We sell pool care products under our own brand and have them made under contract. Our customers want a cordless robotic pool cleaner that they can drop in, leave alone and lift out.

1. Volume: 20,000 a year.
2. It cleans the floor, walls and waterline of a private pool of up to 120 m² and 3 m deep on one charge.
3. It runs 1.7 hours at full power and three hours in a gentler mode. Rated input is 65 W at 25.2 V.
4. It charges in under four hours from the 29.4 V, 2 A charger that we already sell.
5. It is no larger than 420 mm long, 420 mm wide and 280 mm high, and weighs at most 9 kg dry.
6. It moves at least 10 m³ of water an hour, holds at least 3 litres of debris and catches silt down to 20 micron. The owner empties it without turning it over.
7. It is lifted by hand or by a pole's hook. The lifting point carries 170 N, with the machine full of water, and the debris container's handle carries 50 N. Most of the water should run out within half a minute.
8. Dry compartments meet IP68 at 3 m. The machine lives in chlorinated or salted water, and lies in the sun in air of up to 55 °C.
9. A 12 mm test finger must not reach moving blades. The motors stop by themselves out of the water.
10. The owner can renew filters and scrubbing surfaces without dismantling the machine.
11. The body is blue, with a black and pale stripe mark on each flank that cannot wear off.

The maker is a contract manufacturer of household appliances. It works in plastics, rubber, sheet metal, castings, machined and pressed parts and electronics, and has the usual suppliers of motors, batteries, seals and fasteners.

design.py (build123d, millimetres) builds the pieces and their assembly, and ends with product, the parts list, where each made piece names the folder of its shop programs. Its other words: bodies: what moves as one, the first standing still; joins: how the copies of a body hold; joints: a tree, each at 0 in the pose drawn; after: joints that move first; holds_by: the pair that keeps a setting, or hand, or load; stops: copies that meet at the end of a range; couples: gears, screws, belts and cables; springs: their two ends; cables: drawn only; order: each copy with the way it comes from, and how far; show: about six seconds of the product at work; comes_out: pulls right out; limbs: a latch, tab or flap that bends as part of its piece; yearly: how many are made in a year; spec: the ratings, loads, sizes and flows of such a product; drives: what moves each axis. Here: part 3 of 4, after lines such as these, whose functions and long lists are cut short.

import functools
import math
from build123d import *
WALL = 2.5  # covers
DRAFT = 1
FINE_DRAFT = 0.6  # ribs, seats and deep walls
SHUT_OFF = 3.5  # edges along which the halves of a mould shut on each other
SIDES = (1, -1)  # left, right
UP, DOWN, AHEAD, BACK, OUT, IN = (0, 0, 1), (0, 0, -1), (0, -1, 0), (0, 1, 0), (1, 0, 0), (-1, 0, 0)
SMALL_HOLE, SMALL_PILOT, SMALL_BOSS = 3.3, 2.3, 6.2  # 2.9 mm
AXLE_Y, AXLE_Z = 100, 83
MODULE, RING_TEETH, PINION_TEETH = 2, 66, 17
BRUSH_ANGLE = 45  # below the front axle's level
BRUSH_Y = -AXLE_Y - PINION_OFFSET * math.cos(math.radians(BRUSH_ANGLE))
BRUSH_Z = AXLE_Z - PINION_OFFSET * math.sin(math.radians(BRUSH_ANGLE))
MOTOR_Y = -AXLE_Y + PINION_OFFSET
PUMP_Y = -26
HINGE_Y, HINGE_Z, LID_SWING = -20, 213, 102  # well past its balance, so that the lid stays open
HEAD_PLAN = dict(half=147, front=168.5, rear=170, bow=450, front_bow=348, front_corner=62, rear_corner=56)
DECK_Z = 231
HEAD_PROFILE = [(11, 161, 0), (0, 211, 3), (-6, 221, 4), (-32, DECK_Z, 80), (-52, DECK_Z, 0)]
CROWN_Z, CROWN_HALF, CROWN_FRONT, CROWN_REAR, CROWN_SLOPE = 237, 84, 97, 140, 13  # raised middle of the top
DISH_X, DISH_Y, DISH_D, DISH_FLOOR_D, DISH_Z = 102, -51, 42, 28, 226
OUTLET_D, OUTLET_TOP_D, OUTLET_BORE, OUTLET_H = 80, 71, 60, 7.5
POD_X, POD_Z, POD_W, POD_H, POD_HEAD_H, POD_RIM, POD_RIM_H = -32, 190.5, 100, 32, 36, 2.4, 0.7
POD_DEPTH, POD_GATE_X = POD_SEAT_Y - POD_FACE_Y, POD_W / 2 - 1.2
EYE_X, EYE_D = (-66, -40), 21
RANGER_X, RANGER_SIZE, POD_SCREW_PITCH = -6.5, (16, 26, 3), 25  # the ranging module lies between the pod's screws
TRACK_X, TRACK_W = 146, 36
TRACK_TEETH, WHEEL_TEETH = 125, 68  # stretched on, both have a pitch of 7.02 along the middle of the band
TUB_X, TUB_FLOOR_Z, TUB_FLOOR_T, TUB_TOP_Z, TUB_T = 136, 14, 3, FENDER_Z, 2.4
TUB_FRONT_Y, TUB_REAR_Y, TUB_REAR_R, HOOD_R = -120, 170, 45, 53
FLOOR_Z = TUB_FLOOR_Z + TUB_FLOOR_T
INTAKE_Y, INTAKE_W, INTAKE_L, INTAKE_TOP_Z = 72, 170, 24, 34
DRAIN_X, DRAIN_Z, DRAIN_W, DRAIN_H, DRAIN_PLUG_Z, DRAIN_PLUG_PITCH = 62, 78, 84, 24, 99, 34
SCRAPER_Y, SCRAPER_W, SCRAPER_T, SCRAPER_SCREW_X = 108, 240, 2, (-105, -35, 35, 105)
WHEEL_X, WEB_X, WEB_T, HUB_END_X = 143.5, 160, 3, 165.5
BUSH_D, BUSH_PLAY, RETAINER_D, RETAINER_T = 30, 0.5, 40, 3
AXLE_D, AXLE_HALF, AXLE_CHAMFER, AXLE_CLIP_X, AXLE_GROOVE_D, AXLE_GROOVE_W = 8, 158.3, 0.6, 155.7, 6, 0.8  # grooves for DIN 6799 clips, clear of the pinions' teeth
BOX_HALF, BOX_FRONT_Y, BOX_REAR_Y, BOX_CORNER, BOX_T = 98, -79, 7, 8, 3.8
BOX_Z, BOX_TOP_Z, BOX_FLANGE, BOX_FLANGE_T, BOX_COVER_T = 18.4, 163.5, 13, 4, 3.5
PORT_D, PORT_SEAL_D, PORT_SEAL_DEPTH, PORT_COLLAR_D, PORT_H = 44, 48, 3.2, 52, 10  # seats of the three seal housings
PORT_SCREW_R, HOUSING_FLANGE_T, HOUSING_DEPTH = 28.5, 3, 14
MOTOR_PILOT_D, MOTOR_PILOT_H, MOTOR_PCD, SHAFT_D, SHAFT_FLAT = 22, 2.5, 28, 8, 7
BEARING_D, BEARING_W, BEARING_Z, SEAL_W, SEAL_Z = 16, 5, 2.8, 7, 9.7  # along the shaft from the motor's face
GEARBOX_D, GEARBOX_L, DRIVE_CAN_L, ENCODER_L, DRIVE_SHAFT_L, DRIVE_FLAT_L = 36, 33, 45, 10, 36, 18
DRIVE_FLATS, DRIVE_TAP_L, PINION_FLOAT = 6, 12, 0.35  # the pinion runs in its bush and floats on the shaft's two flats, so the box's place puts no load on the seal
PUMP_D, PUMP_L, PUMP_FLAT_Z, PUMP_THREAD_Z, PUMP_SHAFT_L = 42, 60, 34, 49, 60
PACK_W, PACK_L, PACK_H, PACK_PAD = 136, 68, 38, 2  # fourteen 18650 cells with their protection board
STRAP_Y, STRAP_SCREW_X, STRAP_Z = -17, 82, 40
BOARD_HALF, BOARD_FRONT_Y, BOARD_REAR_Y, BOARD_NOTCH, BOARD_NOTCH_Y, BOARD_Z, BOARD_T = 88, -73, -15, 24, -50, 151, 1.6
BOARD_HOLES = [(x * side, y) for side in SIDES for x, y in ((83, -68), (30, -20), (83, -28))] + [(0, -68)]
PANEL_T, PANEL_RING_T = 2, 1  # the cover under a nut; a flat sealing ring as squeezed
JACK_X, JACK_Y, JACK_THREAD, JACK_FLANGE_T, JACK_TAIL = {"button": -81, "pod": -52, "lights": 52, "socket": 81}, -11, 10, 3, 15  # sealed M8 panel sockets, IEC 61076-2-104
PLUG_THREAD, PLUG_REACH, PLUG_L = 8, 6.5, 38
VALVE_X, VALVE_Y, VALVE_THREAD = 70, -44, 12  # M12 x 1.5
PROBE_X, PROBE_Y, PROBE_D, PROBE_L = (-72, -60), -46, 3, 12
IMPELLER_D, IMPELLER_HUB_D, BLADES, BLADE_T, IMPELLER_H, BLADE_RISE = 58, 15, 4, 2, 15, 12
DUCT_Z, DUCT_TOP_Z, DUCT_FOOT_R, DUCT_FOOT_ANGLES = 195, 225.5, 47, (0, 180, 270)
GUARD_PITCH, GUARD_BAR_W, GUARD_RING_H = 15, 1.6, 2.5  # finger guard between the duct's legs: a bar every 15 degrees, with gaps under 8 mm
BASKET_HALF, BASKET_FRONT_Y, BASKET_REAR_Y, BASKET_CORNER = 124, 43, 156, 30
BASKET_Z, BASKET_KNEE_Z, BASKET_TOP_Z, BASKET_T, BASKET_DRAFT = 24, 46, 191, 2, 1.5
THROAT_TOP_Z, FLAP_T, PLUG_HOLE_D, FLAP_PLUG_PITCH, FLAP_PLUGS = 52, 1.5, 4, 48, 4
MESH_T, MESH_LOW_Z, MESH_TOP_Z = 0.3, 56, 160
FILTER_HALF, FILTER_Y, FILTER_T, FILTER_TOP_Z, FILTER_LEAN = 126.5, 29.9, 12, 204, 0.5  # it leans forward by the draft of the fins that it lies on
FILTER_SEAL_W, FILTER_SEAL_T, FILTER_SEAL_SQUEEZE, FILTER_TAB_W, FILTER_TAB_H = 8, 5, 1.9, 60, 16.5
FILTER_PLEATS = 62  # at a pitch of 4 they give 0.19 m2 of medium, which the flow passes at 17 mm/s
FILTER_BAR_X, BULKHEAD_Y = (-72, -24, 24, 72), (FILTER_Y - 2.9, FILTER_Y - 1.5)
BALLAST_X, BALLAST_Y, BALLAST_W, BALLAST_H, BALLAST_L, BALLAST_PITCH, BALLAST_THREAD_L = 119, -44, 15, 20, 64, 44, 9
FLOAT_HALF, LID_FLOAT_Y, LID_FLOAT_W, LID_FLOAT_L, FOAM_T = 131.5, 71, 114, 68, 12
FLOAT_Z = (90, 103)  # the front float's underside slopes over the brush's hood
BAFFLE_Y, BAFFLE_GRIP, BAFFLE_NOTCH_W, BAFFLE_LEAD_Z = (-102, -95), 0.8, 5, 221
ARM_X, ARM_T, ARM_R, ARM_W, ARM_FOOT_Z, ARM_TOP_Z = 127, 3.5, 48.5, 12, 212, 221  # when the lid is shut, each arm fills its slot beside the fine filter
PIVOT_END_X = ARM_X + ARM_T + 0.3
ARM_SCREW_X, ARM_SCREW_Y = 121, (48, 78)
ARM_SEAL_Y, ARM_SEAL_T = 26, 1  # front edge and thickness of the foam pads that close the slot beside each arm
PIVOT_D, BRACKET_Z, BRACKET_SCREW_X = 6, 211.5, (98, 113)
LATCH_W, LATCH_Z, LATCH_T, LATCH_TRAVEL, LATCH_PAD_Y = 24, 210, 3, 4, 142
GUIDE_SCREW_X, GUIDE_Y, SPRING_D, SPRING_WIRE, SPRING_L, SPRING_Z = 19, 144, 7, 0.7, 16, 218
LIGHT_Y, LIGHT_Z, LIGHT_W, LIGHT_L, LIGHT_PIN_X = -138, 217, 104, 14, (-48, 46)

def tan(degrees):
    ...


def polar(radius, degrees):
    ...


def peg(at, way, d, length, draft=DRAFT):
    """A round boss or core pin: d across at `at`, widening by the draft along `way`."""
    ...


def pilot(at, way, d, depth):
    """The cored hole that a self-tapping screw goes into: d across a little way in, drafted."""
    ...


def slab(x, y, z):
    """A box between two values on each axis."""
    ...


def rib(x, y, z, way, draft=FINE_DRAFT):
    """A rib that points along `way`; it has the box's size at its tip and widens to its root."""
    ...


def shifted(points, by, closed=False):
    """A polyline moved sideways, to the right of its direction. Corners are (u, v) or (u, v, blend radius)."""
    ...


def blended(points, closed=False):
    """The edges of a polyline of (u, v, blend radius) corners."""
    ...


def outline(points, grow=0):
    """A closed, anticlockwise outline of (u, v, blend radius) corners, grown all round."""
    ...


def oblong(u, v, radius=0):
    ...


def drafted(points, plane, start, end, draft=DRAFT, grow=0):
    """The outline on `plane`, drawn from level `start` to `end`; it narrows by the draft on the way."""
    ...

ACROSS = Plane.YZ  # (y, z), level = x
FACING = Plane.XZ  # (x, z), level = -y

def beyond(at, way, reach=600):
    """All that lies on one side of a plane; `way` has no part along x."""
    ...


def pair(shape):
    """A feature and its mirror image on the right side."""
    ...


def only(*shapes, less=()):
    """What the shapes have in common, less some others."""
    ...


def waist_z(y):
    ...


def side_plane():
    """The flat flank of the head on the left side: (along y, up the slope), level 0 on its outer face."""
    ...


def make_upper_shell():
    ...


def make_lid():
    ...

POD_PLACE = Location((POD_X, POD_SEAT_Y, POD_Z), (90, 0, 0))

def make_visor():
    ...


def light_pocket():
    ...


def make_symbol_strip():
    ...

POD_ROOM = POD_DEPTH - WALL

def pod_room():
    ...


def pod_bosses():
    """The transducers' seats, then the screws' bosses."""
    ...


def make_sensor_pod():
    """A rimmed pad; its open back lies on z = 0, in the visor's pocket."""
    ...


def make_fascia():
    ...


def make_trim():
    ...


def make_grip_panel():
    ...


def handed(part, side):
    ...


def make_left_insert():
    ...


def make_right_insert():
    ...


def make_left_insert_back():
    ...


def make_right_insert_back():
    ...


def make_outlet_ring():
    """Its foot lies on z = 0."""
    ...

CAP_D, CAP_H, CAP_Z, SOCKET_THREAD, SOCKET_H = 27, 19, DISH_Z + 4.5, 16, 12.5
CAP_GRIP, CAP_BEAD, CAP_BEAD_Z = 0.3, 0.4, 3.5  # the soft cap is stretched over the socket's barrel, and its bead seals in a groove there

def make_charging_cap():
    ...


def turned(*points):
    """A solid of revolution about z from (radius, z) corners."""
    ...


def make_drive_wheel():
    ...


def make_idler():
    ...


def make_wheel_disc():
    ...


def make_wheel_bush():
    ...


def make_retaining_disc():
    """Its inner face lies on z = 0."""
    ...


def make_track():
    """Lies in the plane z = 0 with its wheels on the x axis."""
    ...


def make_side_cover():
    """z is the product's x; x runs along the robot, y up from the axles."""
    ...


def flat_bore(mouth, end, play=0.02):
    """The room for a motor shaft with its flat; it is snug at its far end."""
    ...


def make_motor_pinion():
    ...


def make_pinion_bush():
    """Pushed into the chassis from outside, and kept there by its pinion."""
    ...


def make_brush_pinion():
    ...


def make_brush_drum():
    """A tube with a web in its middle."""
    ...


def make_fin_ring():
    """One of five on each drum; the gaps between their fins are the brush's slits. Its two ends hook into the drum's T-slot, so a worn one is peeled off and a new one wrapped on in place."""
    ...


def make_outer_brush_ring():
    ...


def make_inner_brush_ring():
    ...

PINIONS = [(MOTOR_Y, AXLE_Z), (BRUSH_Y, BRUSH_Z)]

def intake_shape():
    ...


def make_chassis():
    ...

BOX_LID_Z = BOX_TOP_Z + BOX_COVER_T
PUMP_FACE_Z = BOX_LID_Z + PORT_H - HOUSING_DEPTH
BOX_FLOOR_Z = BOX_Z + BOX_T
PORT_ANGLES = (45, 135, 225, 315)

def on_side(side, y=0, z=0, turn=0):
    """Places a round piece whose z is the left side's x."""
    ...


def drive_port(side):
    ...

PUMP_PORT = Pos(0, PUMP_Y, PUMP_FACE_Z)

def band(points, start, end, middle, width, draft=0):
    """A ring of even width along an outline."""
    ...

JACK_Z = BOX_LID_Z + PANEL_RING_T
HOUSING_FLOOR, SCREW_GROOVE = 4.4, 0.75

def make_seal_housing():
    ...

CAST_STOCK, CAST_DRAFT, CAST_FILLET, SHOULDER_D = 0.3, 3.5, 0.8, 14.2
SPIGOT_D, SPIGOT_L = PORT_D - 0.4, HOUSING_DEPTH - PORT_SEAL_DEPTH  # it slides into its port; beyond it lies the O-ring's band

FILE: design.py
def pump_housing_blank():
    """The same in die-cast aluminium: it leads the pump motor's 11 W of heat out into the impeller's inflow. Its face, spigot and three seats have stock."""
    outer, end, seat, pilot_r = PORT_D / 2 + CAST_STOCK, HOUSING_DEPTH + HOUSING_FLANGE_T, BEARING_D / 2 - CAST_STOCK, MOTOR_PILOT_D / 2 - CAST_STOCK
    lean = lambda depth: depth * tan(CAST_DRAFT)
    shoulder, recess, hub, pocket = BEARING_Z + BEARING_W - CAST_STOCK, BEARING_Z - 0.2 - CAST_STOCK, BEARING_D / 2 + 2.3, PORT_D / 2 - 3.4
    section = [(outer, -CAST_STOCK, 0), (outer + lean(HOUSING_DEPTH) / 2, HOUSING_DEPTH, 0), (PORT_COLLAR_D / 2, HOUSING_DEPTH, 0), (PORT_COLLAR_D / 2 - lean(HOUSING_FLANGE_T), end, 0.5),
               (pocket + lean(end - HOUSING_FLOOR), end, 0.5), (pocket, HOUSING_FLOOR, CAST_FILLET), (hub, HOUSING_FLOOR, CAST_FILLET), (hub - lean(end - HOUSING_FLOOR), end, 0),
               (seat, end, 0), (seat - lean(end - SEAL_Z), SEAL_Z + CAST_STOCK, 0), (SHOULDER_D / 2 - 0.5, SEAL_Z + CAST_STOCK, 0), (SHOULDER_D / 2 - 0.3, shoulder, 0), (seat - lean(BEARING_W), shoulder, 0),
               (seat, recess, 0), (pilot_r - 0.3, recess, 0), (pilot_r, -CAST_STOCK, 0)]
    ear = oblong((PORT_D / 2 + 1, PORT_SCREW_R + SMALL_BOSS / 2), (-SMALL_BOSS / 2, SMALL_BOSS / 2), 2.5)
    with BuildPart() as housing:
        with BuildSketch(Plane.XZ):
            make_face(blended(section, closed=True))
        revolve(axis=Axis.Z)
        with Locations(*[Rot(Z=angle) for angle in PORT_ANGLES]):
            add(drafted(ear, Plane.XY, HOUSING_DEPTH, end, CAST_DRAFT, 0.5))
            add([peg((MOTOR_PCD / 2, 0, HOUSING_FLOOR), DOWN, SMALL_HOLE, HOUSING_FLOOR + 1, 5), peg((PORT_SCREW_R, 0, HOUSING_DEPTH), UP, SMALL_HOLE, HOUSING_FLANGE_T, 6)], mode=Mode.SUBTRACT)
    return housing.part


def make_pump_housing():
    end, recess = HOUSING_DEPTH + HOUSING_FLANGE_T, BEARING_Z - 0.2
    with BuildPart() as housing:
        add(pump_housing_blank())
        add(turned((0, 0), (SPIGOT_D / 2 - 0.5, 0), (SPIGOT_D / 2, 0.5), (SPIGOT_D / 2, SPIGOT_L), (PORT_D / 2, SPIGOT_L), (PORT_D / 2, HOUSING_DEPTH), (PORT_D, HOUSING_DEPTH), (PORT_D, -1), (0, -1)), mode=Mode.SUBTRACT)
        add([peg((0, 0, 0), UP, MOTOR_PILOT_D + 0.1, recess, 0), peg((0, 0, 0), UP, SHOULDER_D, end, 0)], mode=Mode.SUBTRACT)
        add([peg((0, 0, 0), UP, BEARING_D, BEARING_Z + BEARING_W, 0), peg((0, 0, end), DOWN, BEARING_D, end - SEAL_Z, 0)], mode=Mode.SUBTRACT)  # H7 and H8
        add([peg((0, 0, recess), UP, BEARING_D + 0.8, 0.4, -45), peg((0, 0, end), DOWN, BEARING_D + 0.8, 0.4, -45)], mode=Mode.SUBTRACT)
    return housing.part


def strap_spine():
    """The strap's underside, from left to right."""
    rise, shoulder = BOX_FLOOR_Z + PACK_H + PACK_PAD - STRAP_Z, PACK_W / 2 + 3
    return [(STRAP_SCREW_X + 6, 0), (shoulder + 1.5, 0), (shoulder, rise), (-shoulder, rise), (-shoulder - 1.5, 0), (-STRAP_SCREW_X - 6, 0)]


def make_battery_strap():
    section = [corner[:2] for corner in shifted(strap_spine(), WALL) + strap_spine()[::-1]]
    with BuildPart() as strap:
        add(drafted(section, FACING, -11, 11, 0))
        add(rib((-100, 100), (-9.5, 9.5), (0, PACK_H), UP, DRAFT), mode=Mode.INTERSECT)
        back = strap_spine()[2][1] + WALL
        add([rib((-PACK_W / 2 - 4, PACK_W / 2 + 4), (y - 0.8, y + 0.8), (back - 1, back + 8), UP, DRAFT) for y in (-7, 7)])
        add([peg((side * STRAP_SCREW_X, 0, 0), UP, SMALL_HOLE, WALL, 0) for side in SIDES], mode=Mode.SUBTRACT)
    return strap.part


def pad_shape():
    return oblong((-60, 60), (-9, 9), 2)


def make_battery_pad():
    with BuildPart() as pad:
        add(drafted(pad_shape(), Plane.XY, 0, PACK_PAD + 1, 0))
    return pad.part


def probe_profile():
    return [(0, -PROBE_L), (PROBE_D / 2 - 0.4, -PROBE_L), (PROBE_D / 2, 0.6 - PROBE_L), (PROBE_D / 2, 0), (2.6, 0), (2.6, 1.2), (2.1, 1.7), (0, 1.7)]


def make_water_probe():
    with BuildPart() as probe:
        add(turned(*probe_profile()))
    return probe.part


def blade_section(radius, half_chord, low, high, flare):
    """A blade's cross-section at one radius, between two heights over its mean line."""
    middle = IMPELLER_H / 2 + 0.5
    front, rear = middle - BLADE_RISE / 2, middle + BLADE_RISE / 2
    return Wire.make_polygon([(radius, -half_chord, front + low), (radius, half_chord + flare, rear + low), (radius, half_chord, rear + high), (radius, -half_chord, front + high)])


def blade(low, high, flare=0):
    return Solid.make_loft([blade_section(5.6, 3.8, low, high, flare), blade_section(IMPELLER_D / 2 + 0.5, 21, low, high, flare)], ruled=True)


def under_blades():
    depth = IMPELLER_H + 2
    return [blade(-depth, 0, depth * tan(SHUT_OFF)).rotate(Axis.Z, 360 * k / BLADES) for k in range(BLADES)]


def make_impeller():
    with BuildPart() as impeller:
        add(peg((0, 0, IMPELLER_H), DOWN, IMPELLER_HUB_D, IMPELLER_H, FINE_DRAFT))
        add(under_blades(), mode=Mode.SUBTRACT)  # there the hub's draft runs the other way
        add(peg((0, 0, IMPELLER_H), DOWN, IMPELLER_HUB_D, IMPELLER_H, -FINE_DRAFT))
        with PolarLocations(0, BLADES):
            add(blade(-BLADE_T / 2, BLADE_T / 2))
        add(peg((0, 0, -1), UP, IMPELLER_D, IMPELLER_H + 2, 0), mode=Mode.INTERSECT)
        add(flat_bore(0, IMPELLER_H), mode=Mode.SUBTRACT)
    return impeller.part


DUCT_FOOT_Z = BOX_LID_Z + PORT_H


def duct_skirt(grow=0):
    """The cone on which the duct's three legs lie."""
    return peg((0, 0, DUCT_Z + WALL), DOWN, OUTLET_BORE + 14 + 2 * grow, DUCT_Z + WALL - DUCT_FOOT_Z, 5)


def duct_guard():
    """Flat-faced bars between the duct's legs, just inside the legs' cone, and the ring that ties their ends. The ring lies outside the bell, so that both draw from the mould."""
    radius = lambda z, out: OUTLET_BORE / 2 + 7 + out + (DUCT_Z + WALL - z) * tan(5)
    low, high = DUCT_FOOT_Z, DUCT_FOOT_Z + GUARD_RING_H
    section = [(radius(z, out), z) for z, out in ((low - 2, -WALL), (low - 2, -0.1), (DUCT_Z + 2, -0.1), (DUCT_Z + 2, -WALL))]
    blank = rib((OUTLET_BORE / 2, OUTLET_BORE / 2 + 12), (-GUARD_BAR_W / 2, GUARD_BAR_W / 2), (low + 1, DUCT_Z + 1), DOWN, DRAFT)
    bar = only(blank, drafted(section, FACING, -3, 3, 0)).solid()
    bars = [bar.rotate(Axis.Z, angle) for angle in range(0, 360, GUARD_PITCH) if angle not in DUCT_FOOT_ANGLES]
    return [*bars, turned(*((radius(z, out), z) for z, out in ((low, -0.4), (low, WALL), (high, WALL), (high, -0.4))))]


def make_pump_duct():
    bore = OUTLET_BORE / 2
    with BuildPart() as duct:
        with BuildSketch(Plane.XZ):
            inner = [(bore + 7 + WALL * tan(5), DUCT_Z, 0), (bore, DUCT_Z, 4), (bore - 0.35, DUCT_TOP_Z, 0)]
            make_face(blended([*inner, (bore + 2, DUCT_TOP_Z, 0), (bore + 2.4, DUCT_Z + WALL, 2), (bore + 7, DUCT_Z + WALL, 0)], closed=True))
        revolve(axis=Axis.Z)
        legs = [rib((bore, bore + 12), (-5.5, 5.5), (DUCT_FOOT_Z, DUCT_Z + 1), DOWN, DRAFT).rotate(Axis.Z, angle) for angle in DUCT_FOOT_ANGLES]
        add([only(leg, duct_skirt(), less=[duct_skirt(-WALL)]) for leg in legs])
        add(duct_guard())
        with Locations(*[Rot(Z=angle) for angle in DUCT_FOOT_ANGLES]):
            add(drafted(oblong((bore + 6.5, DUCT_FOOT_R + 5), (-5, 5), 1), Plane.XY, DUCT_FOOT_Z + 3, DUCT_FOOT_Z))
            add(peg((DUCT_FOOT_R, 0, DUCT_FOOT_Z), UP, SMALL_HOLE, 3, 0), mode=Mode.SUBTRACT)
    return duct.part


def board_shape():
    return [(-BOARD_HALF, BOARD_FRONT_Y, 3), (BOARD_HALF, BOARD_FRONT_Y, 3), (BOARD_HALF, BOARD_REAR_Y, 3), (BOARD_NOTCH, BOARD_REAR_Y, 3),
            (BOARD_NOTCH, BOARD_NOTCH_Y, 3), (-BOARD_NOTCH, BOARD_NOTCH_Y, 3), (-BOARD_NOTCH, BOARD_REAR_Y, 3), (-BOARD_HALF, BOARD_REAR_Y, 3)]


def make_main_board():
    """The bare board, parts on top; it hangs upside down under the cover, turned about y."""
    with BuildPart() as board:
        add(drafted(board_shape(), Plane.XY, 0, BOARD_T, 0))
        add([peg((*at, 0), UP, 3.2, BOARD_T, 0) for at in BOARD_HOLES], mode=Mode.SUBTRACT)
    return board.part


def light_shape():
    return oblong((-LIGHT_W / 2, LIGHT_W / 2), (-LIGHT_L / 2, LIGHT_L / 2), 2)


def make_light_board():
    with BuildPart() as board:
        add(drafted(light_shape(), Plane.XY, 0, BOARD_T, 0))
        add([peg((x, 0, 0), UP, 2.2, BOARD_T, 0) for x in LIGHT_PIN_X], mode=Mode.SUBTRACT)
    return board.part


# ---------------------------------------------------------------- filters, flaps and floats

BASKET_MID_Y = (BASKET_FRONT_Y + BASKET_REAR_Y) / 2
BASKET_LONG, BASKET_SHORT = 2 * (BASKET_HALF - BASKET_CORNER), BASKET_REAR_Y - BASKET_FRONT_Y - 2 * BASKET_CORNER
MESH_H, FRAME_BAR, TOP_MESH_W = MESH_TOP_Z - MESH_LOW_Z, 5, 37
SPINE_HALF, SPINE_Z = 11, BASKET_TOP_Z + WALL + 8  # the hollow ridge that carries the cover's handle
CATCH_Z, CATCH_W, CATCH_DEPTH, LOOP_W, LOOP_T = BASKET_TOP_Z - 18, 15, 1.2, 28, 2
LOOP_X = BASKET_HALF + 0.4


def loop_x(z):
    return LOOP_X + (BASKET_TOP_Z - z) * tan(SHUT_OFF)


def basket_plan():
    return oblong((-BASKET_HALF, BASKET_HALF), (BASKET_FRONT_Y, BASKET_REAR_Y), BASKET_CORNER)


def basket_body(grow=0):
    """Its foot tapers more, to find the guides."""
    inset = (BASKET_TOP_Z - BASKET_KNEE_Z) * tan(BASKET_DRAFT)
    levels = ((BASKET_TOP_Z, 0), (BASKET_KNEE_Z, inset), (BASKET_Z - grow, inset + (BASKET_KNEE_Z - BASKET_Z + grow) * tan(5)))
    body = Solid.make_loft([Plane.XY.offset(z) * outline(basket_plan(), grow - by) for z, by in levels], ruled=True)
    return only(body, less=[beyond((0, BASKET_REAR_Y - 18 + grow * 1.4, BASKET_Z), (0, 1, -1)), beyond((0, BASKET_FRONT_Y + 8.2 - grow * 1.4, BASKET_Z), (0, -1, -1))])


def basket_walls():
    """(inner face with z inward, flat width, windows across) of the front, rear, left and right wall."""
    z = (MESH_LOW_Z + MESH_TOP_Z) / 2
    inset = BASKET_T + (BASKET_TOP_Z - z) * tan(BASKET_DRAFT)
    spots = [((0, BASKET_FRONT_Y + inset), (0, 1)), ((0, BASKET_REAR_Y - inset), (0, -1)), ((BASKET_HALF - inset, BASKET_MID_Y), (-1, 0)), ((inset - BASKET_HALF, BASKET_MID_Y), (1, 0))]
    return [(Plane(origin=(*at, z), x_dir=(-way[1], way[0], 0), z_dir=(*way, tan(BASKET_DRAFT))), *((BASKET_LONG, 4) if way[1] else (BASKET_SHORT, 2))) for at, way in spots]


def panes(width, height, across, up=2):
    """Windows between the bars of a frame."""
    w, h = (width - FRAME_BAR) / across, (height - FRAME_BAR) / up
    spans = lambda size, step, count: [(-size / 2 + FRAME_BAR + k * step, -size / 2 + (k + 1) * step) for k in range(count)]
    return [oblong(u, v, 3) for u in spans(width, w, across) for v in spans(height, h, up)]


def basket_windows():
    """For each wall, what its slide forms."""
    return [[drafted(pane, plane, -BASKET_T - 1, 0.5, 2) for pane in panes(width, MESH_H, across)] for plane, width, across in basket_walls()]


def basket_throat(grow=0):
    return drafted(intake_shape(), Plane.XY, BASKET_Z, THROAT_TOP_Z - BASKET_T + grow, 3, WALL + 1.2 + grow)


def flap_port():
    return drafted(oblong((-INTAKE_W / 2 + 4, INTAKE_W / 2 - 4), (INTAKE_Y - 6, INTAKE_Y + 12), 4), Plane.XY, THROAT_TOP_Z - 3, THROAT_TOP_Z, 0)


FLAP_PLUG_Y = INTAKE_Y - 10.5


def mesh_shape(width, height):
    return oblong((1 - width / 2, width / 2 - 1), (1 - height / 2, height / 2 - 1), 3)


def mesh_panel(width, height):
    with BuildPart() as mesh:
        add(drafted(mesh_shape(width, height), Plane.XY, 0, MESH_T, 0))
    return mesh.part


def make_long_mesh():
    return mesh_panel(BASKET_LONG, MESH_H)


def make_short_mesh():
    return mesh_panel(BASKET_SHORT, MESH_H)


def make_top_mesh():
    return mesh_panel(BASKET_LONG, TOP_MESH_W)


WALL_MESHES = [Location(plane.offset(-MESH_T)) for plane, _, _ in basket_walls()]
TOP_MESHES = [Pos(0, BASKET_MID_Y + way * (SPINE_HALF - 1 + TOP_MESH_W / 2), BASKET_TOP_Z) for way in (-1, 1)]


def wall_meshes():
    """They lie on the mould's core, and the frame is moulded over them."""
    return [place * mesh_panel(width, MESH_H) for place, (_, width, _) in zip(WALL_MESHES, basket_walls())]


def top_meshes():
    return [place * make_top_mesh() for place in TOP_MESHES]


def make_basket():
    with BuildPart() as basket:
        add(basket_body())
        tip = loop_x(CATCH_Z) + CATCH_DEPTH
        ramp = [(BASKET_HALF - 1, CATCH_Z), (tip, CATCH_Z), (tip, CATCH_Z + 1.5), (BASKET_HALF - 1, CATCH_Z + 10)]  # the cover's loops snap over it
        add(pair(drafted(ramp, FACING, -BASKET_MID_Y - CATCH_W / 2, -BASKET_MID_Y + CATCH_W / 2, 0)))
        add(basket_body(-BASKET_T), mode=Mode.SUBTRACT)
        add(basket_throat(BASKET_T))
        with GridLocations(FLAP_PLUG_PITCH, 0, FLAP_PLUGS, 1):
            add(peg((0, FLAP_PLUG_Y, THROAT_TOP_Z), DOWN, PLUG_HOLE_D, BASKET_T + 1, 0), mode=Mode.SUBTRACT)
        add([basket_throat(), flap_port(), *(window for group in basket_windows() for window in group)], mode=Mode.SUBTRACT)
        add(wall_meshes(), mode=Mode.SUBTRACT)
    return basket.part


HANDLE_HALF, HANDLE_W = 52, 14
HANDLE_Z = CROWN_Z - WALL - FOAM_T + 0.7  # the lid's float presses the basket on its seat


def handle_hollow(reach=SPINE_HALF + 1):
    """The slide that passes under the handle from behind."""
    arch = [(-HANDLE_HALF + 1, SPINE_Z), (HANDLE_HALF - 1, SPINE_Z), (HANDLE_HALF - 5, HANDLE_Z - 3.2, 5), (5 - HANDLE_HALF, HANDLE_Z - 3.2, 5)]
    return drafted(arch, FACING, SPINE_HALF + 1 - BASKET_MID_Y, -BASKET_MID_Y - reach, -FINE_DRAFT)

def cover_spine(wall=0):
    low, end = BASKET_TOP_Z - wall, BASKET_HALF - 4 - wall
    profile = [(-end, low), (end, low), (end - 0.2, BASKET_TOP_Z + WALL + 2 - wall), (HANDLE_HALF + 10, SPINE_Z - wall), (-HANDLE_HALF - 10, SPINE_Z - wall), (0.2 - end, BASKET_TOP_Z + WALL + 2 - wall)]
    flanks = rib((-BASKET_HALF, BASKET_HALF), (BASKET_MID_Y - SPINE_HALF + wall, BASKET_MID_Y + SPINE_HALF - wall), (low, SPINE_Z), UP, DRAFT)
    return only(drafted(profile, FACING, -BASKET_MID_Y - 20, -BASKET_MID_Y + 20, 0), flanks)


def loop_inside():
    """(x, z) down the inner face of a loop; its end flares out for a fingertip."""
    return [(LOOP_X, BASKET_TOP_Z), (loop_x(CATCH_Z - 6), CATCH_Z - 6), (loop_x(CATCH_Z - 12) + 1.4, CATCH_Z - 12)]


def make_basket_cover():
    """Its loops hang outside the basket, so the load that bows the cover swings them further in."""
    face = BASKET_TOP_Z + WALL
    with BuildPart() as cover:
        add(drafted(basket_plan(), Plane.XY, BASKET_TOP_Z, face))
        add(band(basket_plan(), BASKET_TOP_Z, BASKET_TOP_Z - 3, -BASKET_T - 1.2, 1.8, 3))
        add(cover_spine())
        add(cover_spine(WALL - 0.1), mode=Mode.SUBTRACT)
        add([place * drafted(pane, Plane.XY, 0, WALL, 0) for place in TOP_MESHES for pane in panes(BASKET_LONG, TOP_MESH_W, 4, 1)] + top_meshes(), mode=Mode.SUBTRACT)
        bow = [(-HANDLE_HALF - 2, SPINE_Z - 1), (HANDLE_HALF + 2, SPINE_Z - 1), (HANDLE_HALF - 2, HANDLE_Z, 8), (2 - HANDLE_HALF, HANDLE_Z, 8)]
        add(only(drafted(bow, FACING, -BASKET_MID_Y - HANDLE_W, -BASKET_MID_Y + HANDLE_W, 0), rib((-80, 80), (BASKET_MID_Y - HANDLE_W / 2, BASKET_MID_Y + HANDLE_W / 2), (face - 1, HANDLE_Z + 1), UP)))
        add(handle_hollow(), mode=Mode.SUBTRACT)
        inner = loop_inside()
        section = [(BASKET_HALF - 1, BASKET_TOP_Z), *inner, *((x + LOOP_T, z) for x, z in inner[:0:-1]), (LOOP_X + LOOP_T - 0.05, face), (BASKET_HALF - 1, face)]
        flanks = rib((100, 140), (BASKET_MID_Y - LOOP_W / 2, BASKET_MID_Y + LOOP_W / 2), (inner[-1][1], face), UP)
        eye = rib((BASKET_HALF + 0.3, 140), (BASKET_MID_Y - CATCH_W / 2 - 0.5, BASKET_MID_Y + CATCH_W / 2 + 0.5), (CATCH_Z - 0.2, face), DOWN)
        add(pair(only(drafted(section, FACING, -BASKET_MID_Y - LOOP_W, -BASKET_MID_Y + LOOP_W, 0), flanks, less=[eye])))
    return cover.part


def flap_plug(wall):
    """A mushroom under a flap, pulled through a hole in a wall."""
    stem = PLUG_HOLE_D / 2 - 0.05
    return turned((0, 0.5), (stem, 0.5), (stem, -wall), (2.6, -wall), (2.6, -wall - 0.5), (1.2, -wall - 3), (0, -wall - 3))


def make_intake_flap():
    """Its sealing face lies on z = 0; the plugs are pulled through the top of the basket's throat."""
    with BuildPart() as flap:
        add(drafted(oblong((-INTAKE_W / 2 - 1, INTAKE_W / 2 + 1), (-5, 26), 5), Plane.XY, 0, FLAP_T, 0))
        with GridLocations(FLAP_PLUG_PITCH, 0, FLAP_PLUGS, 1):
            add(flap_plug(BASKET_T + 0.05))
    return flap.part


FILTER_H = FILTER_TOP_Z - FLOOR_Z


def filter_shape():
    return oblong((-FILTER_HALF, FILTER_HALF), (-FILTER_H / 2, FILTER_H / 2), 4)


def make_filter_frame():
    """Its front, which the suction presses on the chassis's fins, lies on z = 0."""
    with BuildPart() as frame:
        add(drafted(filter_shape(), Plane.XY, FILTER_T, 0))
        tab = oblong((-FILTER_TAB_W / 2, FILTER_TAB_W / 2), (-FILTER_H / 2 - FILTER_TAB_H, 4 - FILTER_H / 2), 3)  # to pull it out by
        eye = oblong((6 - FILTER_TAB_W / 2, FILTER_TAB_W / 2 - 6), (3.5 - FILTER_H / 2 - FILTER_TAB_H, -2 - FILTER_H / 2), 3)
        add(only(drafted(tab, Plane.XY, FILTER_T, FILTER_T - WALL), less=[drafted(eye, Plane.XY, FILTER_T, FILTER_T - WALL, 0)]))
        add(drafted(filter_shape(), Plane.XY, FILTER_T, 2, DRAFT, -WALL), mode=Mode.SUBTRACT)
        add([drafted(pane, Plane.XY, 0, 2, 0) for pane in panes(2 * FILTER_HALF - 8, FILTER_H - 6, len(FILTER_BAR_X) + 1, 3)], mode=Mode.SUBTRACT)
    return frame.part


def filter_seal_shape():
    return oblong((0.2 - FILTER_HALF, FILTER_HALF - 0.2), (-FILTER_SEAL_W / 2, FILTER_SEAL_W / 2), 1)


def make_filter_seal():
    with BuildPart() as seal:
        add(drafted(filter_seal_shape(), Plane.XY, 0, FILTER_SEAL_T, 0))
    return seal.part


def make_filter_pleats():
    half = FILTER_HALF - WALL - 0.25
    ridge = [(half * (k / FILTER_PLEATS - 1), 2 + (FILTER_T - 3.7) * (k % 2)) for k in range(2 * FILTER_PLEATS + 1)]
    with BuildPart() as pack:
        add(drafted(ridge + [(x, z + 1.5) for x, z in ridge[::-1]], FACING, WALL + 0.25 - FILTER_H / 2, FILTER_H / 2 - WALL - 0.25, 0))
        add(drafted(filter_shape(), Plane.XY, 0, FILTER_T, 0, -WALL - 0.22), mode=Mode.INTERSECT)
    return pack.part


def make_drain_flap():
    """Its sealing face lies on z = 0; the plugs are pulled through the chassis's wall."""
    wall = TUB_T + (TUB_TOP_Z - DRAIN_PLUG_Z) * tan(FINE_DRAFT) + 0.05
    with BuildPart() as flap:
        add(drafted(oblong((-DRAIN_W / 2 - 3, DRAIN_W / 2 + 3), (DRAIN_Z - DRAIN_H / 2 - 4 - DRAIN_PLUG_Z, 6), 4), Plane.XY, 0, FLAP_T, 0))
        with GridLocations(DRAIN_PLUG_PITCH, 0, 3, 1):
            add(flap_plug(wall))
    return flap.part


def scraper_section():
    drop = TUB_FLOOR_Z - 1
    return [(-9.5, 0), (-9.2, -drop), (-8.2, -drop), (-7, -SCRAPER_T), (7, -SCRAPER_T), (7, 0)]


def make_scraper():
    """Its back lies on z = 0, against the chassis's floor."""
    with BuildPart() as scraper:
        add(drafted(scraper_section(), ACROSS, -SCRAPER_W / 2, SCRAPER_W / 2, 0))
        add([peg((x, 0, 0), DOWN, SMALL_HOLE, SCRAPER_T, 0) for x in SCRAPER_SCREW_X], mode=Mode.SUBTRACT)
    return scraper.part


def make_front_float():
    """Its front is stuck to the chassis's wall. Its baffle fills the head, so that the pump doesn't draw through the visor's seams."""
    wall = lambda z: TUB_FRONT_Y + TUB_T + (TUB_TOP_Z - z) * tan(FINE_DRAFT)
    flange, (heel, low), high = BOX_FRONT_Y - BOX_FLANGE - 1.5, FLOAT_Z, TUB_TOP_Z
    section = [(wall(low), low, 3), (flange + 2, heel, 3), (BOX_FRONT_Y - 1.5, heel, 3), (BOX_FRONT_Y - 1.5, BOX_TOP_Z - 14, 3), (flange, BOX_TOP_Z - 13, 3), (flange - 0.5, high, 0), (wall(high), high, 3)]
    inset = WALL - BAFFLE_GRIP
    (low_out, low_z, _), (_, shoulder_z, _) = HEAD_PROFILE[:2]
    foot = (low_out * (shoulder_z - high + inset) / (shoulder_z - low_z), high - inset, 0)
    flank = [(HEAD_PLAN["half"] + out, z, blend) for out, z, blend in (foot, *HEAD_PROFILE[1:-1])]
    with BuildPart() as block:
        add(drafted(section, ACROSS, -FLOAT_HALF - 5, FLOAT_HALF + 5, 0))
        add(rib((-FLOAT_HALF, FLOAT_HALF), (wall(high) - 1, BOX_FRONT_Y), (0, 200), BACK, 2), mode=Mode.INTERSECT)
        add(drafted(flank + [(-x, z, blend) for x, z, blend in flank[::-1]], FACING, -BAFFLE_Y[0], -BAFFLE_Y[1], 0, -inset))
        for x in (JACK_X["pod"], JACK_X["lights"]):  # two leads are laid into these, and the air under the visor leaves by them
            add(rib((x - BAFFLE_NOTCH_W / 2, x + BAFFLE_NOTCH_W / 2), BAFFLE_Y, (BAFFLE_LEAD_Z - 2.5, CROWN_Z), AHEAD, DRAFT), mode=Mode.SUBTRACT)
    return block.part


def lid_float_shape():
    return oblong((-LID_FLOAT_W / 2, LID_FLOAT_W / 2), (-LID_FLOAT_L / 2, LID_FLOAT_L / 2), 8)


def make_lid_float():
    with BuildPart() as block:
        add(drafted(lid_float_shape(), Plane.XY, 0, FOAM_T, 0))
    return block.part


BALLAST_HOLE_Y, BALLAST_DRILL_D, BALLAST_DRILL_L = (-BALLAST_PITCH / 2, BALLAST_PITCH / 2), 3.3, BALLAST_THREAD_L + 3


def make_ballast():
    """A length of flat bar, tapped M4 from below."""
    with BuildPart() as bar:
        Box(BALLAST_W, BALLAST_L, BALLAST_H, align=(Align.CENTER, Align.CENTER, Align.MIN))
        with Locations(*[(0, y) for y in BALLAST_HOLE_Y]):
            add([peg((0, 0, 0), UP, 4, BALLAST_THREAD_L, 0), peg((0, 0, 0), UP, BALLAST_DRILL_D, BALLAST_DRILL_L, 0)], mode=Mode.SUBTRACT)
    return bar.part


CLAMP_L, CLAMP_W, CLAMP_T = SCRAPER_W - 8, 12, 1.5


def make_scraper_clamp():
    with BuildPart() as clamp:
        with BuildSketch():
            RectangleRounded(CLAMP_L, CLAMP_W, 2)
            with Locations(*[(x, 0) for x in SCRAPER_SCREW_X]):
                Circle(SMALL_HOLE / 2, mode=Mode.SUBTRACT)
        extrude(amount=CLAMP_T)
    return clamp.part


# ---------------------------------------------------------------- lid hinge, latch and socket collar

def arm_holes():
    return [peg((ARM_SCREW_X, y - HINGE_Y, ARM_FOOT_Z - HINGE_Z), UP, SMALL_HOLE, 4, 0) for y in ARM_SCREW_Y]


def hinge_arm(side):
    """A goose neck that swings the lid up over the outlet; the pivot is the x axis."""
    foot = ARM_FOOT_Z - HINGE_Z
    with BuildPart() as arm:
        with BuildSketch(ACROSS.offset(ARM_X)):
            Circle(ARM_R + ARM_W)
            Circle(ARM_R, mode=Mode.SUBTRACT)
            with Locations((0, ARM_TOP_Z - HINGE_Z)):
                Rectangle(200, 200, align=(Align.CENTER, Align.MAX), mode=Mode.INTERSECT)
            with Locations(Rot(Z=90 - LID_SWING)):  # the spoke lies level when it meets the stop
                with Locations((-ARM_W / 2, 0)):
                    Rectangle(200, 200, align=(Align.MAX, Align.CENTER), mode=Mode.SUBTRACT)
                Rectangle(ARM_W, ARM_R + 1, align=(Align.CENTER, Align.MAX))
            Circle(PIVOT_D / 2 + 3.5)
            with Locations((ARM_R + 2, foot + 3)):
                Polygon((0, 0), (0, -18), (ARM_SCREW_Y[1] - HINGE_Y - ARM_R + 4, -4), (ARM_SCREW_Y[1] - HINGE_Y - ARM_R + 4, 0), align=None)
            Circle(PIVOT_D / 2 + 0.15, mode=Mode.SUBTRACT)
        extrude(amount=ARM_T)
        add(rib((ARM_SCREW_X - 6, ARM_X + 1), (ARM_SCREW_Y[0] - HINGE_Y - 6, ARM_SCREW_Y[1] - HINGE_Y + 5), (foot + 0.2, foot + 2.8), IN))
        add(arm_holes(), mode=Mode.SUBTRACT)
    return handed(arm.part, side)


def make_left_hinge_arm():
    return hinge_arm(1)


def make_right_hinge_arm():
    return hinge_arm(-1)


def make_arm_seal():
    """A pad on the flank of a hinge arm, where the arm fills its slot; the pivot is the x axis."""
    with BuildPart() as seal:
        with BuildSketch(ACROSS):
            Circle(ARM_R + ARM_W)
            Circle(ARM_R, mode=Mode.SUBTRACT)
            with Locations((ARM_SEAL_Y - HINGE_Y, ARM_TOP_Z - HINGE_Z)):
                Rectangle(40, 60, align=(Align.MIN, Align.MAX), mode=Mode.INTERSECT)
        extrude(amount=ARM_SEAL_T)
    return seal.part


def make_hinge_bracket():
    """The pivot is the x axis."""
    with BuildPart() as bracket:
        add(drafted(oblong((BRACKET_SCREW_X[0] - 6, ARM_X - 4), (-8, 8), 2), Plane.XY, BRACKET_Z - HINGE_Z, BRACKET_Z - HINGE_Z + 3, 0))
        add([peg((ARM_X - 0.2, 0, 0), IN, PIVOT_D + 2.4, 9, 0), peg((PIVOT_END_X, 0, 0), IN, PIVOT_D, 5, 0)])
        add([pilot((PIVOT_END_X, 0, 0), IN, SMALL_PILOT, 11), *(peg((x, 0, -3), UP, SMALL_HOLE, 6, 0) for x in BRACKET_SCREW_X)], mode=Mode.SUBTRACT)
    return bracket.part


HOOK_Y = BASKET_REAR_Y - 2  # front of the latch's hook


def make_latch():
    top, catch, pad = LATCH_Z + LATCH_T, waist_z(HOOK_Y + 3.5) - WALL - 0.15, LATCH_PAD_Y
    profile = [(pad - 9.5, LATCH_Z), (HOOK_Y, LATCH_Z), (HOOK_Y, catch - 6.5), (HOOK_Y + 2.6, catch - 6.5), (HOOK_Y + 6, catch - 1), (HOOK_Y + 6, catch), (HOOK_Y + 3, catch), (HOOK_Y + 3, LATCH_Z),
               (170.5, LATCH_Z), (170.5, LATCH_Z - 3), (174, LATCH_Z - 3), (173.5, top), (pad - 9.5, top)]
    with BuildPart() as latch:
        add([drafted(profile, ACROSS, 0, side * LATCH_W / 2, FINE_DRAFT) for side in SIDES])
        add([drafted(oblong((pad, pad + LATCH_T), (top - 1, SPRING_Z + 5)), ACROSS, 0, side * 6, FINE_DRAFT) for side in SIDES])  # the spring's pad
        add(peg((0, pad - 4, SPRING_Z), BACK, SPRING_D - 2.4, 5, 2))
    return latch.part


def make_latch_guide():
    floor, top, half, wall = LATCH_Z - 0.15, LATCH_Z + LATCH_T + 0.3, LATCH_W / 2 + 0.3, LATCH_PAD_Y - SPRING_L
    with BuildPart() as guide:
        add(drafted(oblong((-half - 2, half + 2), (wall - WALL, HOOK_Y - LATCH_TRAVEL)), Plane.XY, floor, floor - WALL))
        add([rib((side * half, side * (half + 2)), (wall - 2, HOOK_Y - LATCH_TRAVEL - 0.2), (floor - 1, top), UP) for side in SIDES])
        add([drafted(oblong(sorted((side * (half + 0.5), side * (GUIDE_SCREW_X + 5.5))), (GUIDE_Y - 6, GUIDE_Y + 5.5), 1), Plane.XY, top - WALL, top, 0) for side in SIDES])
        add(rib((-half - 1, half + 1), (wall - 2.2, wall - 0.05), (floor - 1, SPRING_Z + 5), UP))
        add([rib((side * (SPRING_D / 2 + 0.3), side * (SPRING_D / 2 + 1.8)), (wall - 1, wall + 2), (floor - 1, SPRING_Z + 4), UP) for side in SIDES])  # the spring's pocket
        add(rib((-4.5, 4.5), (wall - 1, wall + 1.8), (floor - 1, SPRING_Z - SPRING_D / 2 - 0.1), UP))
        add([peg((side * GUIDE_SCREW_X, GUIDE_Y, top - WALL), UP, SMALL_HOLE, WALL, 0) for side in SIDES], mode=Mode.SUBTRACT)
    return guide.part


def make_latch_spring():
    with BuildPart() as spring:
        Cylinder(SPRING_D / 2, SPRING_L, align=(Align.CENTER, Align.CENTER, Align.MIN))
        Cylinder(SPRING_D / 2 - SPRING_WIRE, 2 * SPRING_L, mode=Mode.SUBTRACT)
    return spring.part


def make_socket_collar():
    """The cap seats on it."""
    rise = CAP_Z - DISH_Z + 0.6
    rim = DISH_FLOOR_D / 2 + 3.5 * (DISH_D - DISH_FLOOR_D) / 2 / (DECK_Z - DISH_Z)
    with BuildPart() as collar:
        add(turned((9.7, 0), (DISH_FLOOR_D / 2, 0), (rim, 3.5), (rim, rise - 0.8), (rim - 2, rise), (SOCKET_THREAD / 2 + 0.2, rise), (SOCKET_THREAD / 2 + 0.2, 2), (9.7, 2)))  # stretched over the socket's flange
    return collar.part


# ---------------------------------------------------------------- bought parts

def screw(d, length, head, head_h, point=0.0):
    """A pan-head screw with a cross recess; the head bears on z = 0."""
    tip = (0.1 * d, -length), (d / 2, point - length)
    with BuildPart() as part:
        add(turned((0, -length), *(tip if point else ((d / 2 - 0.35, -length), (d / 2, 0.35 - length))), (d / 2, 0), (head / 2, 0), (head / 2, 0.55 * head_h), (0.32 * head, head_h), (0, head_h)))
        add([slab((-a, a), (-b, b), (0.4 * head_h, head_h)) for a, b in ((0.26 * head, 0.06 * head), (0.06 * head, 0.26 * head))], mode=Mode.SUBTRACT)
    return part.part


def make_short_screw():
    return screw(2.9, 9.5, 5.5, 2.4, 2.3)


def make_long_screw():
    return screw(2.9, 13, 5.5, 2.4, 2.3)


def make_big_screw():
    return screw(4.2, 16, 8, 3.5, 3.4)


def make_motor_screw():
    """Its O-ring lies in a groove under the head."""
    with BuildPart() as part:
        add(screw(3, 10, 6.4, 2.6))
        add(turned((1.5, 0), (2.75, 0), (2.75, SCREW_GROOVE), (1.5, SCREW_GROOVE)), mode=Mode.SUBTRACT)
    return part.part


def make_m4_screw():
    return screw(4, 10, 8, 3.1)


def ring(bore, outside, height):
    with BuildPart() as part:
        add(turned((bore / 2, 0), (outside / 2, 0), (outside / 2, height), (bore / 2, height)))
    return part.part


def hex_nut(thread, flats, height):
    with BuildPart() as nut:
        with BuildSketch():
            RegularPolygon(flats / 2, 6, major_radius=False)
            Circle(thread / 2, mode=Mode.SUBTRACT)
        extrude(amount=height)
    return nut.part


def make_bearing_outer_ring():
    with BuildPart() as race:
        add(ring(11, BEARING_D, BEARING_W))
        chamfer(race.edges().filter_by(GeomType.CIRCLE).group_by(Edge.radius)[-1], 0.3)
    return race.part


def make_lock_nut():
    with BuildPart() as nut:
        add([hex_nut(6, 10, 5.2), ring(6, 9, 7)])
    return nut.part


def make_e_clip():
    with BuildPart() as clip:
        add(ring(AXLE_GROOVE_D, 12, 0.7))
        add(drafted([(0, -2.5), (7, -3), (7, 3), (0, 2.5)], Plane.XY, 0, 0.7, 0), mode=Mode.SUBTRACT)
    return clip.part


def o_ring(bore, cord):
    with BuildPart() as part:
        Torus((bore + cord) / 2, cord / 2)
    return part.part


def make_lip_seal():
    r, outer = SHAFT_D / 2, BEARING_D / 2
    with BuildPart() as seal:
        add(turned((r, 0.4), (r + 0.8, 0), (outer, 0), (outer, SEAL_W), (outer - 1.1, SEAL_W), (outer - 1.1, 2), (r + 1.9, 2), (r + 1.9, SEAL_W - 0.5), (r + 0.9, SEAL_W - 0.5), (r, SEAL_W - 1.8), (r, SEAL_W - 2.2), (r + 0.8, 1.8), (r, 0.9)))
    return seal.part


def motor_face(diameter, length):
    with BuildPart() as case:
        add([peg((0, 0, 0), DOWN, diameter, length, 0), peg((0, 0, 0), UP, MOTOR_PILOT_D, MOTOR_PILOT_H, 0)])
        chamfer(case.edges().group_by(Axis.Z)[0], 1)
        add([peg((0, 0, MOTOR_PILOT_H), DOWN, SHAFT_D + 0.2, 12, 0), *(peg((*polar(MOTOR_PCD / 2, angle), 0), DOWN, 3, 7, 0) for angle in PORT_ANGLES)], mode=Mode.SUBTRACT)
    return case.part


def make_drive_motor():
    end = -GEARBOX_L - DRIVE_CAN_L
    with BuildPart() as motor:
        add([motor_face(GEARBOX_D, GEARBOX_L), peg((0, 0, -GEARBOX_L), DOWN, GEARBOX_D - 0.2, DRIVE_CAN_L, 0), peg((0, 0, end), DOWN, GEARBOX_D - 4, ENCODER_L, 0)])
        add(slab((12, 20), (-6, 6), (end - 8, end - 2)))  # six-way plug
    return motor.part


def make_drive_shaft():
    with BuildPart() as shaft:
        add(peg((0, 0, -9), UP, SHAFT_D, DRIVE_SHAFT_L + 9, 0))
        chamfer(shaft.edges().sort_by(Axis.Z)[-1], 0.5)
        add([*pair(slab((DRIVE_FLATS / 2, 9), (-9, 9), (DRIVE_SHAFT_L - DRIVE_FLAT_L, DRIVE_SHAFT_L))), peg((0, 0, DRIVE_SHAFT_L), DOWN, 4, DRIVE_TAP_L, 0)], mode=Mode.SUBTRACT)
    return shaft.part


def make_pump_motor():
    with BuildPart() as motor:
        add([motor_face(PUMP_D, PUMP_L), slab((PUMP_D / 2 - 3, PUMP_D / 2 + 0.3), (-6, 6), (2 - PUMP_L, 9 - PUMP_L))])
    return motor.part


def make_pump_shaft():
    with BuildPart() as shaft:
        add([peg((0, 0, -9), UP, SHAFT_D, PUMP_THREAD_Z + 8.5, 0), peg((0, 0, 0), UP, 6, PUMP_SHAFT_L, 0)])
        chamfer(shaft.edges().sort_by(Axis.Z)[-1], 0.5)
        add(slab((SHAFT_FLAT - SHAFT_D / 2, 9), (-9, 9), (PUMP_FLAT_Z, PUMP_THREAD_Z)), mode=Mode.SUBTRACT)
    return shaft.part


def make_battery_pack():
    with BuildPart() as pack:
        Box(PACK_W, PACK_L, PACK_H, align=(Align.CENTER, Align.CENTER, Align.MIN))
        fillet(pack.edges().filter_by(Axis.Y), 8)
    return pack.part


def make_box_socket():
    """Its flange bears on z = 0; the contacts are left undrawn"""
    floor = JACK_FLANGE_T - PLUG_REACH - 0.5
    with BuildPart() as jack:
        add(turned((0, -JACK_TAIL), (3, -JACK_TAIL), (3, 3 - JACK_TAIL), (JACK_THREAD / 2, 3 - JACK_TAIL), (JACK_THREAD / 2, 0), (6.5, 0), (6.5, JACK_FLANGE_T), (PLUG_THREAD / 2, JACK_FLANGE_T), (PLUG_THREAD / 2, floor), (0, floor)))
    return jack.part


def make_lead_plug():
    """The end of its thread lies on z = 0."""
    with BuildPart() as body:
        add(turned((0, 0), (PLUG_THREAD / 2, 0), (PLUG_THREAD / 2, PLUG_REACH), (5, PLUG_REACH), (5, 17), (4.5, 17), (4.5, PLUG_L - 10), (3, PLUG_L), (0, PLUG_L)))
    return body.part


def make_relief_valve():
    """The hexagon bears on z = 0."""
    with BuildPart() as valve:
        add([turned((0, -8), (VALVE_THREAD / 2, -8), (VALVE_THREAD / 2, 3), (7.8, 3), (7.8, 6.5), (6.5, 7.5), (0, 7.5)), hex_nut(5, 17, 3.5)])
    return valve.part


def make_socket():
    with BuildPart() as socket:
        barrel, level = SOCKET_THREAD / 2, CAP_Z - DISH_Z + CAP_BEAD_Z
        groove = [(barrel - depth, level + rise) for rise, depth in ((-1.2, 0), (-0.3, CAP_BEAD), (0.3, CAP_BEAD), (1.2, 0))]
        add(turned((0, -16), (5, -16), (7, -12), (barrel, -12), (barrel, 0), (10, 0), (10, 2), (barrel, 2), *groove, (barrel, SOCKET_H - 1), (barrel - 0.6, SOCKET_H), (6.5, SOCKET_H), (6.5, 1), (0, 1)))
        add([peg((x, 0, 1), UP, 2, 8, 0) for x in (-3, 3)])
    return socket.part


def make_button_body():
    with BuildPart() as body:
        add(turned((0, -20), (5, -20), (7, -12), (SOCKET_THREAD / 2, -12), (SOCKET_THREAD / 2, 0), (10.5, 0), (10.5, 1), (9.5, 2), (6.6, 2), (6.6, -3), (0, -3)))
    return body.part


def make_button():
    with BuildPart() as button:
        add(peg((0, 0, -1), UP, 13, 3.2, 0))
        fillet(button.edges().sort_by(Axis.Z)[-1], 0.4)
    return button.part


def make_transducer():
    with BuildPart() as transducer:
        add(peg((0, 0, 2.3), UP, 16, POD_DEPTH - 4.5, 0))
        chamfer(transducer.edges().sort_by(Axis.Z)[-1], 0.5)
    return transducer.part


def make_ranging_module():
    with BuildPart() as module:
        with Locations((RANGER_X - POD_X, 0, POD_ROOM)):
            Box(*RANGER_SIZE, align=(Align.CENTER, Align.CENTER, Align.MAX))
    return module.part


def make_sensor_potting():
    """Fills the pod round the module and its wires."""
    with BuildPart() as resin:
        add(pod_room())
        add([peg((x - POD_X, 0, 2.3), UP, 16, 3, 0) for x in EYE_X], mode=Mode.SUBTRACT)
        add([make_ranging_module(), *pod_bosses()], mode=Mode.SUBTRACT)
    return resin.part


def make_light_potting():
    """The resin also runs round the board and its lights, up to the strip; only the layer under the board is drawn"""
    with BuildPart() as resin:
        add(drafted(light_pocket(), Plane.XY, LIGHT_Z - 6, LIGHT_Z - BOARD_T))
    return resin.part


def make_desiccant():
    with BuildPart() as sachet:
        Box(40, 24, 4, align=(Align.CENTER, Align.CENTER, Align.MIN))
        fillet(sachet.edges().filter_by(Axis.X), 1.6)
    return sachet.part


# ---------------------------------------------------------------- where the copies stand

def facing(at, way):
    """Places a screw, nut or washer with its z along `way`."""
    return Location(Plane(origin=at, z_dir=way))


def insert_place(side):
    left = side_plane()
    return Location(Plane(origin=(side * left.origin.X, 0, left.origin.Z), x_dir=(0, side, 0), z_dir=(side * left.z_dir.X, 0, left.z_dir.Z)))


WHEELS = [on_side(side, y, AXLE_Z) for y in (-AXLE_Y, AXLE_Y) for side in SIDES]  # left and right drive wheel, left and right idler
WHEEL_TURN = [Rot(Z=turn) for turn in (0, 0, 180 / WHEEL_TEETH, 180 / WHEEL_TEETH)]  # the tracks have an odd number of teeth
BRUSHES = [on_side(side, BRUSH_Y, BRUSH_Z) for side in SIDES]
PORTS = [*(drive_port(side) for side in SIDES), PUMP_PORT]
FILTER_PLACE = Location((0, FILTER_Y + FILTER_T, FLOOR_Z), (FILTER_LEAN - 90, 0, 0)) * Pos(0, -FILTER_H / 2, -FILTER_T)
FILTER_WAY = (0, -tan(FILTER_LEAN), 1)
HINGE = Pos(0, HINGE_Y, HINGE_Z)
IMPELLER_Z = PUMP_FACE_Z + PUMP_FLAT_Z
PLUG_Z = JACK_Z + JACK_FLANGE_T - PLUG_REACH


def meshing(side, bearing):
    """The turn that puts a pinion's teeth between the ring gear's, where it lies at `bearing` from the wheel's x axis."""
    bearing = bearing if side > 0 else 180 - bearing
    return Rot(Z=bearing * (1 - RING_TEETH / PINION_TEETH))


MOTOR_TURN = [meshing(side, 0) for side in SIDES]
BRUSH_TURN = [meshing(side, 180 + BRUSH_ANGLE) * Rot(Z=360 * teeth / PINION_TEETH) for side, teeth in zip(SIDES, (0, -1))]

if __name__ == "__main__":
    short_screw, long_screw, big_screw, motor_screw = make_short_screw(), make_long_screw(), make_big_screw(), make_motor_screw()
    drive_wheel, idler, wheel_disc, wheel_bush, retaining_disc = make_drive_wheel(), make_idler(), make_wheel_disc(), make_wheel_bush(), make_retaining_disc()
    track, side_cover, motor_pinion, brush_pinion = make_track(), make_side_cover(), make_motor_pinion(), make_brush_pinion()
    drum, fin_ring, outer_ring, inner_ring = make_brush_drum(), make_fin_ring(), make_outer_brush_ring(), make_inner_brush_ring()
    housing, lip_seal, port_seal, drive_motor, drive_shaft = make_seal_housing(), make_lip_seal(), o_ring(PORT_D, 2.5), make_drive_motor(), make_drive_shaft()
    bracket, pinion_bush, probe, drain_flap, transducer = make_hinge_bracket(), make_pinion_bush(), make_water_probe(), make_drain_flap(), make_transducer()
    long_mesh, short_mesh, top_mesh, ballast, m4_screw, e_clip = make_long_mesh(), make_short_mesh(), make_top_mesh(), make_ballast(), make_m4_screw(), make_e_clip()
    bearing_outer, bearing_inner = make_bearing_outer_ring(), ring(SHAFT_D, 10.6, BEARING_W)
    panel_nut, m4_washer, screw_ring = hex_nut(SOCKET_THREAD, 19, 3), ring(4.3, 9, 0.8), o_ring(3, 1)
    arm_seal = make_arm_seal()
    jack, jack_ring, jack_nut, lead_plug = make_box_socket(), ring(JACK_THREAD + 0.2, 13, PANEL_RING_T + 0.25), hex_nut(JACK_THREAD, 12, 2.5), make_lead_plug()
    assembly = Compound(children=[
        Location() * make_chassis(),  # Chassis-1
        Location() * make_upper_shell(),  # Upper shell-1
        Location() * make_lid(),  # Lid-1
        Location() * make_visor(),  # Visor-1
        Location() * make_symbol_strip(),  # Symbol strip-1
        Location() * make_fascia(),  # Fascia-1
        Location() * make_trim(),  # Trim-1
        Location() * make_grip_panel(),  # Grip panel-1
        insert_place(1) * make_left_insert(),  # Left insert-1
        insert_place(-1) * make_right_insert(),  # Right insert-1
        insert_place(1) * make_left_insert_back(),  # Left insert back-1
        insert_place(-1) * make_right_insert_back(),  # Right insert back-1
        POD_PLACE * make_sensor_pod(),  # Sensor pod-1
        POD_PLACE * make_sensor_potting(),  # Sensor potting-1
        POD_PLACE * make_ranging_module(),  # Ranging module-1
        *[POD_PLACE * Pos(x - POD_X, 0) * transducer for x in EYE_X],  # Ultrasonic transducer
        Pos(0, LIGHT_Y, LIGHT_Z - BOARD_T) * make_light_board(),  # Light board-1
        Location() * make_light_potting(),  # Light potting-1
        Pos(0, PUMP_Y, CROWN_Z) * make_outlet_ring(),  # Outlet ring-1
        Pos(DISH_X, DISH_Y, CAP_Z) * make_charging_cap(),  # Charging cap-1
        Pos(DISH_X, DISH_Y, DISH_Z) * make_socket_collar(),  # Socket collar-1
        Pos(DISH_X, DISH_Y, DISH_Z) * make_socket(),  # Charging socket-1
        Pos(-DISH_X, DISH_Y, DISH_Z) * make_button_body(),  # Button body-1
        Pos(-DISH_X, DISH_Y, DISH_Z) * make_button(),  # Button-1
        *[Pos(side * DISH_X, DISH_Y, DISH_Z - WALL - 3) * panel_nut for side in SIDES],  # Panel nut
        *[place * drive_wheel for place in WHEELS[:2]],  # Drive wheel
        *[place * turn * idler for place, turn in zip(WHEELS[2:], WHEEL_TURN[2:])],  # Idler
        *[place * turn * wheel_disc for place, turn in zip(WHEELS, WHEEL_TURN)],  # Wheel disc
        *[place * wheel_bush for place in WHEELS],  # Wheel bush
        *[place * Pos(Z=HUB_END_X + 0.5) * retaining_disc for place in WHEELS],  # Retaining disc
        *[place * Pos(Z=HUB_END_X + 0.5 + RETAINER_T) * big_screw for place in WHEELS],  # Wheel screw
        *[on_side(side, 0, AXLE_Z, turn) * Pos(Z=TRACK_X) * track for side, turn in zip(SIDES, (180, 0))],  # Track
        *[on_side(side, 0, AXLE_Z) * side_cover for side in SIDES],  # Side cover
        *[on_side(side, MOTOR_Y, AXLE_Z) * turn * motor_pinion for side, turn in zip(SIDES, MOTOR_TURN)],  # Motor pinion
        *[place * Pos(Z=DRIVE_SHAFT_L) * m4_washer for place in PORTS[:2]],  # Pinion washer
        *[place * Pos(Z=DRIVE_SHAFT_L + 0.8) * m4_screw for place in PORTS[:2]],  # Pinion screw, thread lock
        *[on_side(side, y, z) * pinion_bush for y, z in PINIONS for side in SIDES],  # Pinion bush
        *[place * turn * brush_pinion for place, turn in zip(BRUSHES, BRUSH_TURN)],  # Brush pinion
        *[place * turn * drum for place, turn in zip(BRUSHES, BRUSH_TURN)],  # Brush drum
